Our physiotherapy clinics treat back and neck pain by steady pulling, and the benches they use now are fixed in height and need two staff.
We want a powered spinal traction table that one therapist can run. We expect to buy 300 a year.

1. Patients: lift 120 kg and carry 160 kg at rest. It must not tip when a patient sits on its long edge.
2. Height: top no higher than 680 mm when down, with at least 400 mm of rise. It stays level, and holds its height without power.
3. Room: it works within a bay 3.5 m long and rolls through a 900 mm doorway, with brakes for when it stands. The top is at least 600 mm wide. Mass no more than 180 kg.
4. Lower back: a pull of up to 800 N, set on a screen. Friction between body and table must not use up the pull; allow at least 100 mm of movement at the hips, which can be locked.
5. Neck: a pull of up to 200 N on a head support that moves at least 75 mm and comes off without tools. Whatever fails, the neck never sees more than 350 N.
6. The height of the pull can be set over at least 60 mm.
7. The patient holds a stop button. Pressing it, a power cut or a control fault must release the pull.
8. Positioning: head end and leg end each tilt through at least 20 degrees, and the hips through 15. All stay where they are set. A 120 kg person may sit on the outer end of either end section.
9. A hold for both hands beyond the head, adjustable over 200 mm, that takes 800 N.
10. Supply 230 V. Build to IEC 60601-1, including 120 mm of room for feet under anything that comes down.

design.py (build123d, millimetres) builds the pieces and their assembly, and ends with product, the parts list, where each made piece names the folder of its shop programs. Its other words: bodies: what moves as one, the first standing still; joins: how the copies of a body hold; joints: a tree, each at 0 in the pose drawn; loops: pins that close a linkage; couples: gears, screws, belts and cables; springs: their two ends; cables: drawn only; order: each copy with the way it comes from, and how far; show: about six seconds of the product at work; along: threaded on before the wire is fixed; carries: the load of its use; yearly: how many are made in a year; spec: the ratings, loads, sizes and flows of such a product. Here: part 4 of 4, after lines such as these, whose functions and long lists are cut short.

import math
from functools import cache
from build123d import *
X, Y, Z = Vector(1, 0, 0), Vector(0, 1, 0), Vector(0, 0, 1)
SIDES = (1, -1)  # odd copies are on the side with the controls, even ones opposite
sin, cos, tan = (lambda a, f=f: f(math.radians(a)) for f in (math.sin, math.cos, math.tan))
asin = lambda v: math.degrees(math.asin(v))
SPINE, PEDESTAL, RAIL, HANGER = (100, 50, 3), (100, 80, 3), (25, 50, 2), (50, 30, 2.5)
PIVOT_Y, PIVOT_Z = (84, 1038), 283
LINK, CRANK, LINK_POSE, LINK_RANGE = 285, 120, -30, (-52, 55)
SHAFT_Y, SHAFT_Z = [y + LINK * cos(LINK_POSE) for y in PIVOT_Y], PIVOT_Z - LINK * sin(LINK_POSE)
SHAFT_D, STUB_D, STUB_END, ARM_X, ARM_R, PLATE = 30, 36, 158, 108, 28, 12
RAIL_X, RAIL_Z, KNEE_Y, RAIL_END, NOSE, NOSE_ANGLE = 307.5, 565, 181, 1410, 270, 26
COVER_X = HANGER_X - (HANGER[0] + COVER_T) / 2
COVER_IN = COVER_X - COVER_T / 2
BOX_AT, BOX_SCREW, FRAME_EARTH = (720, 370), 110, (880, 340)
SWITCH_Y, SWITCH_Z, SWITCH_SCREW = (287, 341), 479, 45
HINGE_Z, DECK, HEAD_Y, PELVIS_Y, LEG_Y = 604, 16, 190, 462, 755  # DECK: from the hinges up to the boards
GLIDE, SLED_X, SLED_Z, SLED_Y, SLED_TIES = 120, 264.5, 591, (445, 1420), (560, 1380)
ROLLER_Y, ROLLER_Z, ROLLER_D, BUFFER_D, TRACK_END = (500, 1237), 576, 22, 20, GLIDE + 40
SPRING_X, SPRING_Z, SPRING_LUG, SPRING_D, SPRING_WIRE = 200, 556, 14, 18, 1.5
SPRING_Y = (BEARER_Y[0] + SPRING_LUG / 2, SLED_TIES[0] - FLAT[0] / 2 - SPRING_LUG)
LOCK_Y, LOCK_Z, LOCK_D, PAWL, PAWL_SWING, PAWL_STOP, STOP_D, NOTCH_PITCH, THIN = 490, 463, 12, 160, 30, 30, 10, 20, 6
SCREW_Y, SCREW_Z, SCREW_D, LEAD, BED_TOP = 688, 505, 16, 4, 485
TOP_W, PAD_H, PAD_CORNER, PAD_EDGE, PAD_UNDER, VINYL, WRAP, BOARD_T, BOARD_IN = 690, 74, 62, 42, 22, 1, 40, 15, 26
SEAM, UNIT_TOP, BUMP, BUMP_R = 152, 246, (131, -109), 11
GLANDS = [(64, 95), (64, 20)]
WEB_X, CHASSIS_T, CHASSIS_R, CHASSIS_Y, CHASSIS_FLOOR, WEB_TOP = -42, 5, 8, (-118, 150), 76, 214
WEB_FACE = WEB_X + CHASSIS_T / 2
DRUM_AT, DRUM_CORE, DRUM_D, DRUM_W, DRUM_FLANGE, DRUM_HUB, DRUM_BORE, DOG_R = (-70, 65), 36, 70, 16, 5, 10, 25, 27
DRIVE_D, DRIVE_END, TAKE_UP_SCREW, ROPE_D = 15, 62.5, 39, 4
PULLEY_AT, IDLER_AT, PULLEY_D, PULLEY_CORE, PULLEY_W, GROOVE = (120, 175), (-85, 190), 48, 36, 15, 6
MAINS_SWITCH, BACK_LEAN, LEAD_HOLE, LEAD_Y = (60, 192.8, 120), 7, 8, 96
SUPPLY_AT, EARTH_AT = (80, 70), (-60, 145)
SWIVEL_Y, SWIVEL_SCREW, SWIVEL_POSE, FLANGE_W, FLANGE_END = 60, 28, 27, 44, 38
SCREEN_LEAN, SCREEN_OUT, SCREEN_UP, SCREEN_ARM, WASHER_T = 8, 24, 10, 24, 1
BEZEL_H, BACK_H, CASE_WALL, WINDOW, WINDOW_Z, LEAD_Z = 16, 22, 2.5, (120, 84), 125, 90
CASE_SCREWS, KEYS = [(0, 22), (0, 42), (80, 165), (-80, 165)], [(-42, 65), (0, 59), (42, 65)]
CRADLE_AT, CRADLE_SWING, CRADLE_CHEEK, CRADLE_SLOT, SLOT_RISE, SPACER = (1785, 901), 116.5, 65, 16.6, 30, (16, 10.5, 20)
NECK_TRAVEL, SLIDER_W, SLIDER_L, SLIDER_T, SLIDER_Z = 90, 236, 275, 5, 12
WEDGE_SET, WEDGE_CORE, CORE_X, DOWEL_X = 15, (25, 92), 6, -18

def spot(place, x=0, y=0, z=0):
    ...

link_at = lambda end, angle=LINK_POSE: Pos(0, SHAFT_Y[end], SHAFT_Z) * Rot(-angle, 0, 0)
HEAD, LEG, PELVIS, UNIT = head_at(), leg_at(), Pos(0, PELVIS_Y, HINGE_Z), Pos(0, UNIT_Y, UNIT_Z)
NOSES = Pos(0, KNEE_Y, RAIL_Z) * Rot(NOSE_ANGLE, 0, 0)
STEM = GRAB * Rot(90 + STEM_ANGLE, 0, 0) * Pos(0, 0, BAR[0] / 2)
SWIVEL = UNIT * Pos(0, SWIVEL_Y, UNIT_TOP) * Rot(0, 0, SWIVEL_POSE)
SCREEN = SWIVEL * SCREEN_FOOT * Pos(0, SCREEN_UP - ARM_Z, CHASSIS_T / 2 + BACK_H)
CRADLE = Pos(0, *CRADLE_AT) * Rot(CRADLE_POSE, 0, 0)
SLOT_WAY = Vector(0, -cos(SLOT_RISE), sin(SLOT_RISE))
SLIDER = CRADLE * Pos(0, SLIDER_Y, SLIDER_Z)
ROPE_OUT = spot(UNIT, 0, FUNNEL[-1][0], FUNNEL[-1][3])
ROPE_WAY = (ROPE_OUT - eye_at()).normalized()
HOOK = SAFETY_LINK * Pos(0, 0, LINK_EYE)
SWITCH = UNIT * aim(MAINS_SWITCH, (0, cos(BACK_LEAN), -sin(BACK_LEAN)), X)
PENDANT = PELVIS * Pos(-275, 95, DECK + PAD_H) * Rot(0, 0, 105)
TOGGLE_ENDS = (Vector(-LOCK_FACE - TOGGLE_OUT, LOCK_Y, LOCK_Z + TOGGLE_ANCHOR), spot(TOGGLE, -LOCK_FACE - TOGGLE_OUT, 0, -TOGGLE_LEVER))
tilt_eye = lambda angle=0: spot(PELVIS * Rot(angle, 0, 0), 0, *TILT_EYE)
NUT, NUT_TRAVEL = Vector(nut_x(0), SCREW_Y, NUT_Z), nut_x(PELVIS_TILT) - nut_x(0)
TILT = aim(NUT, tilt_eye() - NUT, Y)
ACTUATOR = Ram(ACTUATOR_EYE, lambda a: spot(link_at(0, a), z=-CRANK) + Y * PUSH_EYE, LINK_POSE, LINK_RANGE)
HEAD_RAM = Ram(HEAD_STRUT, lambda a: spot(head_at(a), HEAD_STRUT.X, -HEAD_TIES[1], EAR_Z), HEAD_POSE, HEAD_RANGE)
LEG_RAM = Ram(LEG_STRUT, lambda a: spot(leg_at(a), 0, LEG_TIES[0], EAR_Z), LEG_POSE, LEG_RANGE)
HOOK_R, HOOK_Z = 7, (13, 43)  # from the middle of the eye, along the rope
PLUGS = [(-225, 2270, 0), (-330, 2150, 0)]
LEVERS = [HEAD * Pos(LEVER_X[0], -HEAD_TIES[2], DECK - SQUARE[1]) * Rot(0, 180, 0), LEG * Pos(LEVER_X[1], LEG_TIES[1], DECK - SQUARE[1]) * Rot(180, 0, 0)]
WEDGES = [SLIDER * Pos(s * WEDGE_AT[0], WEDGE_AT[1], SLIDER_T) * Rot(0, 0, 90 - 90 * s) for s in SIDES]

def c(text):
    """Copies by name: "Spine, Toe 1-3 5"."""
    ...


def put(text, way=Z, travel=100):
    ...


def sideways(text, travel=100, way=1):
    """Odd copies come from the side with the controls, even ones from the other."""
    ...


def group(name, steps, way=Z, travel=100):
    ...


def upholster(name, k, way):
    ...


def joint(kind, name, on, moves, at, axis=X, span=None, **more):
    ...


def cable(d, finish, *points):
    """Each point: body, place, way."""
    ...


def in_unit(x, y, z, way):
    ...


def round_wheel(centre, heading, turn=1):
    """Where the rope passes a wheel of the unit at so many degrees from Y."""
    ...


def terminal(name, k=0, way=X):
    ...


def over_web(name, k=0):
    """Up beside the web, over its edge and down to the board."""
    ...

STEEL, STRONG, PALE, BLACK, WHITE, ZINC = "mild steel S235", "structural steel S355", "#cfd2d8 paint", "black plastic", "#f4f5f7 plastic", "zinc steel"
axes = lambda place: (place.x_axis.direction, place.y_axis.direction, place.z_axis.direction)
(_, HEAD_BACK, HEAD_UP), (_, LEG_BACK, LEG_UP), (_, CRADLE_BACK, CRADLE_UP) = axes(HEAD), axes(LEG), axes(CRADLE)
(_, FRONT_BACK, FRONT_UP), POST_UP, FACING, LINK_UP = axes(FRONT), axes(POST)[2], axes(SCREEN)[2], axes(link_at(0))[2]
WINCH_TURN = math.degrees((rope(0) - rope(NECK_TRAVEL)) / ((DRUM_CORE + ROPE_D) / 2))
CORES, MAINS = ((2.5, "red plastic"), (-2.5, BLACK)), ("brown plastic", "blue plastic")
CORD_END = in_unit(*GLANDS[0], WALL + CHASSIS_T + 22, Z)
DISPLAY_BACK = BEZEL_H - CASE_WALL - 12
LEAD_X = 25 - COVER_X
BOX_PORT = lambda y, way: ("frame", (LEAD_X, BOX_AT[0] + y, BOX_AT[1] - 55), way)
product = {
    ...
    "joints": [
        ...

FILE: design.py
        joint("hinge", "screen", "stand", "screen", spot(SWIVEL), Z, [s * (90 - asin((SCREEN_ARM + 8.5) / 2 / SWIVEL_SCREW)) - SWIVEL_POSE for s in (-1, 1)],
              holds_by=c("Wave washer, Screen arm")),
        joint("slide", "cradle off", "stand", "cradle bolt", spot(CRADLE), SLOT_WAY, (0, 60), loose=True),
        # Its foot bar stands on the leg cushion, and follows it up to 18 degrees lower with the section flat and the post raised
        joint("hinge", "cradle", "cradle bolt", "cradle", spot(CRADLE), -X, (0, CRADLE_SWING), holds_by="hand"),
        joint("slide", "neck", "cradle", "slider", spot(SLIDER), CRADLE_BACK, (0, NECK_TRAVEL)),
        *[joint("slide", f"wedge {k}", "slider", f"wedge {k}", spot(at), axes(at)[0], (-WEDGE_SET, WEDGE_SET), holds_by=c(f"Wedge knob {k}, Slider")) for k, at in enumerate(WEDGES, 1)],
    ],

    "loops": [
        {"between": ["rear link", "frame"], "at": [0, PIVOT_Y[1], PIVOT_Z], "axis": X},
        {"between": ["rear link", "timing bars"], "at": spot(link_at(1), z=-CRANK), "axis": X},
        {"between": ["actuator rod", "timing bars"], "at": ACTUATOR.eye, "axis": X},
        {"between": ["head strut", "head"], "at": HEAD_RAM.eye, "axis": X},
        {"between": ["leg strut rod", "leg"], "at": LEG_RAM.eye, "axis": X},
        {"between": ["tilt link", "pelvis"], "at": tilt_eye(), "axis": Y, "type": "ball"},
    ],
    "couples": [
        {"follows": "nut", "drive": "handwheel", "ratio": LEAD / 360, "between": c("Nut block, Lead screw")},
        # The rope only pulls; the patient's neck draws the slider back
        {"follows": "neck", "drive": "winch", "ratio": NECK_TRAVEL / WINCH_TURN, "cable": True},
        *[{"follows": f"roller {k}", "drive": "glide", "friction": True, "between": c(f"Roller {k}, Track {k}")} for k in range(1, 5)],
    ],
    "springs": [
        *[{"copy": f"Glide spring-{k}", "from": ["frame", [s * SPRING_X, SPRING_Y[0], SPRING_Z]], "to": ["carriage", [s * SPRING_X, SPRING_Y[1], SPRING_Z]]} for k, s in enumerate(SIDES, 1)],
        {"copy": "Toggle spring-1", "from": ["frame", TOGGLE_ENDS[0]], "to": ["lock", TOGGLE_ENDS[1]]},
    ],
    # They are threaded through glands and grommets with bare ends, and go into screw terminals
    "cables": [
        cable(ROPE_D, "#3a4256 plastic", ("drum", *round_wheel(DRUM_AT, 20, -1)[1:]), *[round_wheel(PULLEY_AT, a) for a in (20, 98, 176)], *[round_wheel(IDLER_AT, a) for a in (176, 204)],
              ("stand", ROPE_OUT, -ROPE_WAY), ("slider", spot(HOOK, z=HOOK_Z[1] + HOOK_R), -ROPE_WAY)),
        cable(5, WHITE, *[(body, at, -Vector(way)) for body, at, way in over_web("stop")[::-1]], in_unit(30, 15, 160, X), in_unit(*GLANDS[1], 30, -Z), in_unit(*GLANDS[1], -40, -Z),
              in_unit(-150, -250, -60, (-1, -2, 0)),
              ("leg", spot(LEG, -250, 740, DECK + PAD_H + 6), -LEG_BACK), ("leg", spot(LEG, -235, 200, DECK + PAD_H + 3), -LEG_BACK), ("pelvis", spot(PENDANT, 57, 0, 11), -axes(PENDANT)[0])),
        cable(6.4, "black rubber", CORD_END[:2] + (-Z,), in_unit(*GLANDS[0], -40, -Z), ("frame", (60, 1937, 430), (0, -1, -2)),
              ("base", (20, 1850, 60), (0, -1, -3)), ("base", (-140, 2080, 4), Y), ("base", Vector(PLUGS[0]) + (0, -25, 18), Y)),
        *[cable(2.4, finish, CORD_END, ("stand", spot(SWITCH, 3.5 * s, -3, -20), axes(SWITCH)[2])) for s, finish in zip(SIDES, MAINS)],
        *[cable(2.4, finish, ("stand", spot(SWITCH, 3.5 * s, 3, -20), -axes(SWITCH)[2]), in_unit(WEB_FACE + 36, 125, 55 + 5 * s, -X)) for s, finish in zip(SIDES, MAINS)],
        cable(2.4, "#9bbf30 plastic", CORD_END, in_unit(15, -5, 135, (-1, -1, 0)), in_unit(WEB_FACE + 2.5, EARTH_AT[0], EARTH_AT[1] - 17, Z)),
        cable(2.4, "#9bbf30 plastic", BOX_PORT(60, -Z), ("frame", (2.5 - COVER_IN, FRAME_EARTH[0], FRAME_EARTH[1] - 17), Z)),
        *[cable(2, finish, in_unit(WEB_FACE + 12, 25 - k, SUPPLY_AT[1] + 40, Z), *over_web("supply", k)) for k, finish in CORES],
        *[cable(2, finish, in_unit(41 + k, DRUM_AT[0] + 33.5, DRUM_AT[1], Y), in_unit(25 + k, -10, 150, Z), *over_web("clutch", -k)) for k, finish in CORES],
        *[cable(2, finish, in_unit(-76, DRUM_AT[0] + 155, 53 + k, Y), in_unit(-80, 70, 105 + k, -Y), terminal("motor", -k)) for k, finish in CORES],
        cable(3, BLACK, in_unit(-25, PULLEY_AT[0] - 22, PULLEY_AT[1], -Y), in_unit(WEB_X, 92, WEB_TOP + 6, -X), terminal("cell")),
        cable(4, BLACK, terminal("display", way=-X), in_unit(-55, 100, WEB_TOP + 10, (2, 0, 1)), in_unit(0, LEAD_Y, UNIT_TOP - 10, Z), in_unit(0, LEAD_Y, UNIT_TOP + 12, Z),
              ("screen", spot(SCREEN, 0, LEAD_Z, -BACK_H - 6), FACING),
              ("screen", spot(SCREEN, 0, LEAD_Z, DISPLAY_BACK), FACING)),
        *[cable(1, finish, ("screen", spot(SCREEN, u + k, v, BEZEL_H - CASE_WALL - 8), -FACING), ("screen", spot(SCREEN, u + k, LEAD_Z - 10, DISPLAY_BACK), FACING))
          for u, v in KEYS for k, finish in ((-5, "red plastic"), (5, BLACK))],
        # The actuator's lead is clipped along the rear link, with a bow at each pivot, so that the lift doesn't stretch it
        cable(6, "black rubber", BOX_PORT(40, -Z), ("frame", (LEAD_X, PIVOT_Y[1] - 130, PIVOT_Z), Y), ("frame", (LEAD_X, PIVOT_Y[1], PIVOT_Z + 110), Y),
              *[("rear link", spot(link_at(1), -ARM_X - PLATE / 2 - 3, y), axes(link_at(1))[1]) for y in (-150, -70)], ("base", (-ARM_X, SHAFT_Y[1] + 60, SHAFT_Z + 10), (2, 1, 0)),
              ("base", (-PEDESTAL[0] / 2 - 10, SHAFT_Y[1], 265), -Y), ("actuator", spot(ACTUATOR.at_foot, -38, -66, 56), X)),
        *[cable(4, "black rubber", ("frame", (RAIL_X - 10, y, SWITCH_Z), -X), ("frame", (-120, 420, 510), -X), ("frame", (-COVER_X + 25, 490, 440), Y),
                ("frame", (-COVER_X + 25, BOX_AT[0] - 70 + k * 20, BOX_AT[1] + 55), -Z))
          for k, y in enumerate(SWITCH_Y)],
        cable(7, "black rubber", BOX_PORT(80, -Z), ("base", (-130, 1100, 100), Y), ("base", (-100, 1500, 4), Y), ("base", Vector(PLUGS[1]) + (0, -25, 18), Y)),
        cable(4, BLACK, ("head", spot(LEVERS[0], 0, 11, 12), HEAD_BACK), ("head", spot(HEAD, -100, -170, -70), (0, 1, -1)),
              *[("head strut rod", spot(HEAD_RAM.at_foot, 0, 20, z), -HEAD_RAM.way) for z in (200, 60)], ("head strut rod", spot(HEAD_RAM.at_foot, 0, 6, 32), -axes(HEAD_RAM.at_foot)[1])),
        cable(4, BLACK, ("leg", spot(LEVERS[1], 0, 11, 12), -LEG_BACK), ("leg strut rod", spot(LEG_RAM.at_eye, 0, -11, 5), -LEG_BACK)),
    ],
    "order": [
        *put("Spine"), *put("Cross leg 1", -Y), *put("Cross leg 2", Y), *put("Toe 1-4"), *put("Pedestal 1-2"), *put("Pedestal cap 1-2"), *put("Block stop 1-4"), *put("Clevis lug 1-2", -Y),
        *[step for k in range(1, 5) for step in put(f"Castor stem {k}, Castor fork {k}, Castor wheel {k}", -Z)], *put("Dome nut 1-4"), *put("Shaft block 1-4"),
        *put("Timing bar 2", -X), *put("Actuator, Actuator rod", Z, 300), *put("Long pivot screw 1", X), *put("Pivot nut 5", -X, 40),
        *group("push beam", put("Push beam") + put("Push lug 1-2", Y)), *put("Long pivot screw 2", X), *put("Pivot nut 6", -X, 30),
        *put("Timing bar 1", X), *sideways("Timing screw 1-4"),
        *[step for k, two in ((1, "1-2"), (2, "3-4")) for step in group(
            f"link {k}", put(f"Link shaft {k}") + [s for piece in ("Link hub", "Link arm", "Link stub", "Crank bush") for s in sideways(f"{piece} {two}")], Z, 300)],
        *put("Shaft block 5-8"), *put("Block washer 1-8"), *put("Block screw 1-8"), *sideways("Crank screw 1-4"), *sideways("Crank nut 1-4", 20, -1), *put("Link guard", LINK_UP), *put("Cap screw 4-7", LINK_UP),
        *group("frame", [
            *put("Rear tie"), *put("Near hanger, Far hanger", -Z), *sideways("Hanger sleeve 1-4"), *put("Front tie", FRONT_UP), *put("Head strut lug 1-2", FRONT_BACK), *put("Rail 1", X), *put("Rail 2", -X),
            *sideways("Nose 1-2"), *put("Rear tie 2", -Z), *put("Stand beam", -Z), *put("Stand brace 1-2", Y), *put("Stand plate", -Z),
            *put("Track 1-4, Hinge post 1-2"), *put("Lock bracket 1-2, Switch plate", -Z), *put("Stop pin", X), *put("Toggle anchor", -X), *put("Bearer 1-2"), *put("Spring lug 1-2", -Z),
            *sideways("Bush 1-4"), *sideways("Bush 5-8", 50, -1), *sideways("Rivet nut 1-10", 50, -1), *put("Rivet nut 11-12", FRONT_BACK, 40), *sideways("Rivet nut 13-14"), *sideways("Blanking screw 1-2"),
            *put("Near cover", -X, 50), *put("Far cover", X, 50), *sideways("Cover screw 1-10", 50, -1),
            *put("Control box", X), *put("Box screw 1-2, Pan screw 8", -X), *put("Box nut 1-2, Toothed washer 2", X), *put("Earth lug 2", X), *put("Earth nut", X),
            *put("Front cover", -FRONT_UP, 300), *put("Cover screw 11-12", FRONT_BACK, 40),
            *put("Head strut, Head strut rod", HEAD_RAM.way, 400), *put("Strut screw", -X, 60), *put("Strut nut", X, 40), *put("Rocker switch 1-2", X), *put("Pan screw 1-4", X),
            *put("Post bumper 1-2"), *sideways("Home buffer 1-4", 30, -1), *put("Rail plug 1-2", -axes(NOSES)[1]), *put("Rail plug 3-4", Y), *sideways("Square plug 1-4, Beam plug 1-2")], Z, 700),
        *sideways("Frame pivot screw 1-4", 120),
        {"group": "carriage", "steps": [
            *put("Carriage tie 1"), *put("Carriage rail 1", X), *put("Carriage rail 2", -X), *put("Carriage tie 2"), *put("Rack, Screw hanger, Carriage tube 2, Spring lug 3-4", -Z),
            *put("Carriage tube 1", X, 600), *put("Nut bed, Leg strut lug 1-2", -Z), *put("Nut stop 1-2"), *sideways("Roller boss 1-8"),
            *[step for k in range(1, 5) for step in put(f"Roller stud {k}, Roller {k}", X * SIDES[(k - 1) % 2])],
            *sideways("Near screw bush, Far screw bush", 20, -1), *sideways("Beam plug 3-6"), *put("Rail plug 5-6", Y), *put("Leg rest 1-2")]},
        {"put": ["@carriage"], "path": [[0, TRACK_END + 15, 0], [0, 0, 300]]},
        *put("Buffer 1-2", Y, 50), *sideways("Buffer sleeve 1-2"), *sideways("Buffer screw 1-2"), *sideways("Guide screw 1-4", 70, -1), *sideways("Guide nut 1-4", 30, -1),
        # The springs are stretched and hooked into their lugs
        *sideways("Glide spring 1-2", 30),
        *group("tilt link", put("Tilt link") + [step for k, s in enumerate(SIDES, 1) for piece in (f"Link nut {k}", f"Rod end {k}, Rod end ball {k}") for step in put(piece, axes(TILT)[2] * -s)]
               + put("Nut block", -Z) + put("Strut screw 5", Y) + put("Strut nut 5", -Y), Z, 200),
        *put("Shaft collar", -X, 30), {"put": c("Thrust bearing"), "path": [[15, 0, 0], [0, -40, 0], [0, 0, 150]]}, *put("Lead screw", X, 700), *put("Handwheel", X), *put("Set screw 1", Z, 30), *put("Set screw 2", [0, -sin(15), cos(15)], 30),
        *group("pawl", put("Pawl") + put("Pawl hub", X), -Z, 60), *group("lock rod", put("Lock rod") + put("Toggle lever", -X) + put("Toggle lug", -X), -X, 700),
        *put("Lock knob", X), *put("Spring pin 1-2", -Z, 30), *put("Toggle spring", -X, 30),
        *group("pelvic frame", put("Section tie") + sideways("Pelvic side 1-2") + sideways("Hinge sleeve 1-2") + put("Pelvic stub", Y) + put("Tilt lug 1-2", -Z)
               + sideways("Bush 9-10") + sideways("Bush 11-12", 40, -1)),
        *put("Strut screw 6", Y, 60), *put("Strut nut 6", -Y, 20), *put("Leg strut, Leg strut rod", LEG_RAM.way, 200), *put("Strut screw 3", -X), *put("Strut nut 3", X),
        *group("leg frame", put("Leg strut tie, Leg end tie") + sideways("Leg side 1-2") + sideways("Hinge sleeve 3-4") + put("Strut ear 3-4", -LEG_UP) + put("Square plug 5-6", LEG_BACK)
               + sideways("Bush 13-14") + sideways("Bush 15-16", 40, -1) + put("Release lever 2", -LEG_UP) + put("Tapping screw 3-4", -LEG_UP)),
        *sideways("Hinge screw 1-4"), *sideways("Hinge washer 1-4", 40, -1), *sideways("Pivot nut 1-4", 40, -1), *put("Strut screw 4", -X), *put("Strut nut 4", X),

        *group("head frame", put("Head tie, Head strut tie, Head end tie") + sideways("Head cheek 1-2") + sideways("Guide tube 1-2, Blanking screw 3-4") + put("Strut ear 1-2", -HEAD_UP)
               + put("Guide collar 1-2", -HEAD_BACK) + put("Collar screw 1-2", -HEAD_UP) + put("Release lever", -HEAD_UP) + put("Tapping screw 1-2", -HEAD_UP)),
        *sideways("Short pivot screw 1-2", 50, -1), *put("Strut screw 2", -X), *put("Strut nut 2", X),
        *upholster("Chest", 1, Z), *upholster("Pelvic", 1, Z), *upholster("Leg", 1, LEG_UP), *upholster("Head", 1, HEAD_UP), *upholster("Arm", 1, HEAD_UP), *upholster("Arm", 2, HEAD_UP),

        *put("Cushion screw 1-10", -HEAD_UP, 50), *put("Cushion screw 11-18", -Z, 50), *put("Cushion screw 19-22", -LEG_UP, 50),
        *group("grab bar", put("Grab bar") + put("Grab lug 1-2", HEAD_UP, 50) + put("Knob stem", axes(STEM)[2]) + put("T-knob", axes(STEM)[2])
               + [{"put": c("Foam grip 1-2"), "along": "Grab bar-1"}] + sideways("Round plug 1-2", 30, -1) + put("Grab rod 1-2", HEAD_BACK) + put("Grab screw 1-2", -HEAD_BACK), -HEAD_BACK, 400),
        *sideways("Lock pin 1-2"),
        *group("stand", put("Post") + put("Stand arm", -Y) + put("Gusset", -Y) + put("Stand spacer", -Y, 200) + put("Stand plug", -Y), Y, 300),
        *put("Stand screw", X), *put("Pivot nut 7", -X), *put("Clamp screw"),
        *group("post head", put("Post sleeve") + put("Plunger boss", X) + put("Post plate") + put("Bracket cheek 1-2"), POST_UP, 300), *put("Plunger, Plunger pin", X),
        *put("Platform", Y), *put("Tub", Y, 150), *put("Mains switch", axes(SWITCH)[2]),
        *group("drive", [
            *put("Chassis"), *put("Unit nut 1-4", Z, 30), *put("Swivel nut", -Z, 30), *put("Idler post, Standoff 1-4, Keeper pin 1-3", X),
            *put("Gear motor, Motor shaft", -X, 150), *put("Drive screw 1-4, Take-up, Take-up arbor", X, 150), *put("Pan screw 9-10", X),
            *group("clutch", put("Clutch rotor, Clutch hub, Clutch coil") + put("Drum", -X) + put("Set screw 3", -Y, 40), X, 150), *put("Set screw 4", -Y, 40),
            *put("Load cell", X), *put("Drive screw 5-8", -X),
            *[step for k in (1, 2) for step in group(f"pulley {k}", put(f"Pulley {k}") + put(f"Inner ring {k}, Outer ring {k}", X), X)], *put("Short pivot screw 3-4", X),
            *put("Power supply, Toothed washer", X), *put("Earth lug", X), *put("Pan screw 5-7", X), *put("Control board", -X), *put("Board screw 1-4", -X), *put("Cable gland 1-2", Z, 30)], Z, 250),
        *put("Unit screw 1-4", -Z, 50), *put("Hood", Z, 150), *put("Tapping screw 9-12", -Z, 250), *put("Rope outlet", -Y), *put("Grommet"),
        *put("Cap screw 1-2, Nylon washer"), *put("Screen arm"), *put("Wave washer", Z, 15), *put("Swivel screw"),
        *group("screen", put("Screen bezel") + put("Display, Key 1-3", -FACING) + put("Screen back", -FACING) + put("Case screw 1-2, Grommet 2", -FACING), FACING), *put("Arm screw 1-2", -FACING, 45),
        *group("cradle", [
            *put("Neck track"), *group("slider", [
                *put("Slider"), *put("Shoe 1-2, Strap tail", -CRADLE_UP), *put("Tapping screw 5-8, Eye nut", CRADLE_UP), *put("Eye screw", -CRADLE_UP), *put("Head pad", CRADLE_UP),
                *[step for k in (1, 2) for step in group(f"wedge {k}", put(f"Wedge base {k}") + put(f"Wedge core {k}, Wedge dowel {k}", -CRADLE_UP) + put(f"Neck wedge {k}", CRADLE_UP), CRADLE_UP)],
                *put("Wedge knob 1-2", -CRADLE_UP), *group("strap", put("Head strap") + put("Brow pad", -CRADLE_UP, 30), CRADLE_UP)], -CRADLE_BACK, 350),
            *put("Foot bar", -CRADLE_UP), *put("Foot bar screw 1-2, Cap screw 3", CRADLE_UP, 40),
            *sideways("Spacer 1-2"), *sideways("Cradle washer 1-2"), *put("Cradle bolt", X, 170), *put("Pivot nut 8", -X, 30)], SLOT_WAY, 150),
        *put("Stop switch, Stop key"), *put("Mains plug 1-2"),
        *[{"put": c(piece), "path": [ROPE_WAY * -11, X * 25, Z * 100]} for piece in ("Safety link", "Rope hook")],
    ],
    "show": [
        {"move": {"lift": 110}, "seconds": 1.6}, {"move": {"winch": WINCH_TURN}, "seconds": 1.2}, {"move": {"winch": 0, "head strut": -45}, "seconds": 1},
        {"move": {"lock": PAWL_SWING, "cradle": 60}, "seconds": 0.7}, {"move": {"glide": GLIDE}, "seconds": 0.8}, {"move": {"glide": 0}, "seconds": 0.6},
        {"move": {"lock": 0, "cradle": 0, "head strut": 0, "lift": 0}, "seconds": 1.4},
    ],
    "carries": [{"on": c("Chest cover, Pelvic cover"), "newtons": 1780}],
    "spec": {
        "volts": 230, "watts": 330,
        "work": [{"drive": "lift", "by": "motor", "out": "front link", "travel": LINK_RANGE[1] - LINK_RANGE[0], "newtons": 1335 * LINK, "rated": 10000},
                 {"drive": "winch", "by": "motor", "out": "neck", "travel": NECK_TRAVEL, "newtons": 890, "rated": 25000},
                 {"drive": "handwheel", "by": "hand", "out": "nut", "travel": NUT_TRAVEL, "newtons": 1000}],
        "loads": [{"on": "Chassis-1", "newtons": 890, "way": -ROPE_WAY, "at": spot(UNIT, WEB_FACE, *IDLER_AT)}, {"on": "Grab bar-1", "newtons": 890, "way": HEAD_BACK},
                  {"on": "Pulley-1", "newtons": 2 * 890, "way": -Y},
                  {"on": "Head cover-1", "newtons": 1350, "way": -Z}, {"on": "Leg cover-1", "newtons": 1350, "way": -Z}],
    },
}
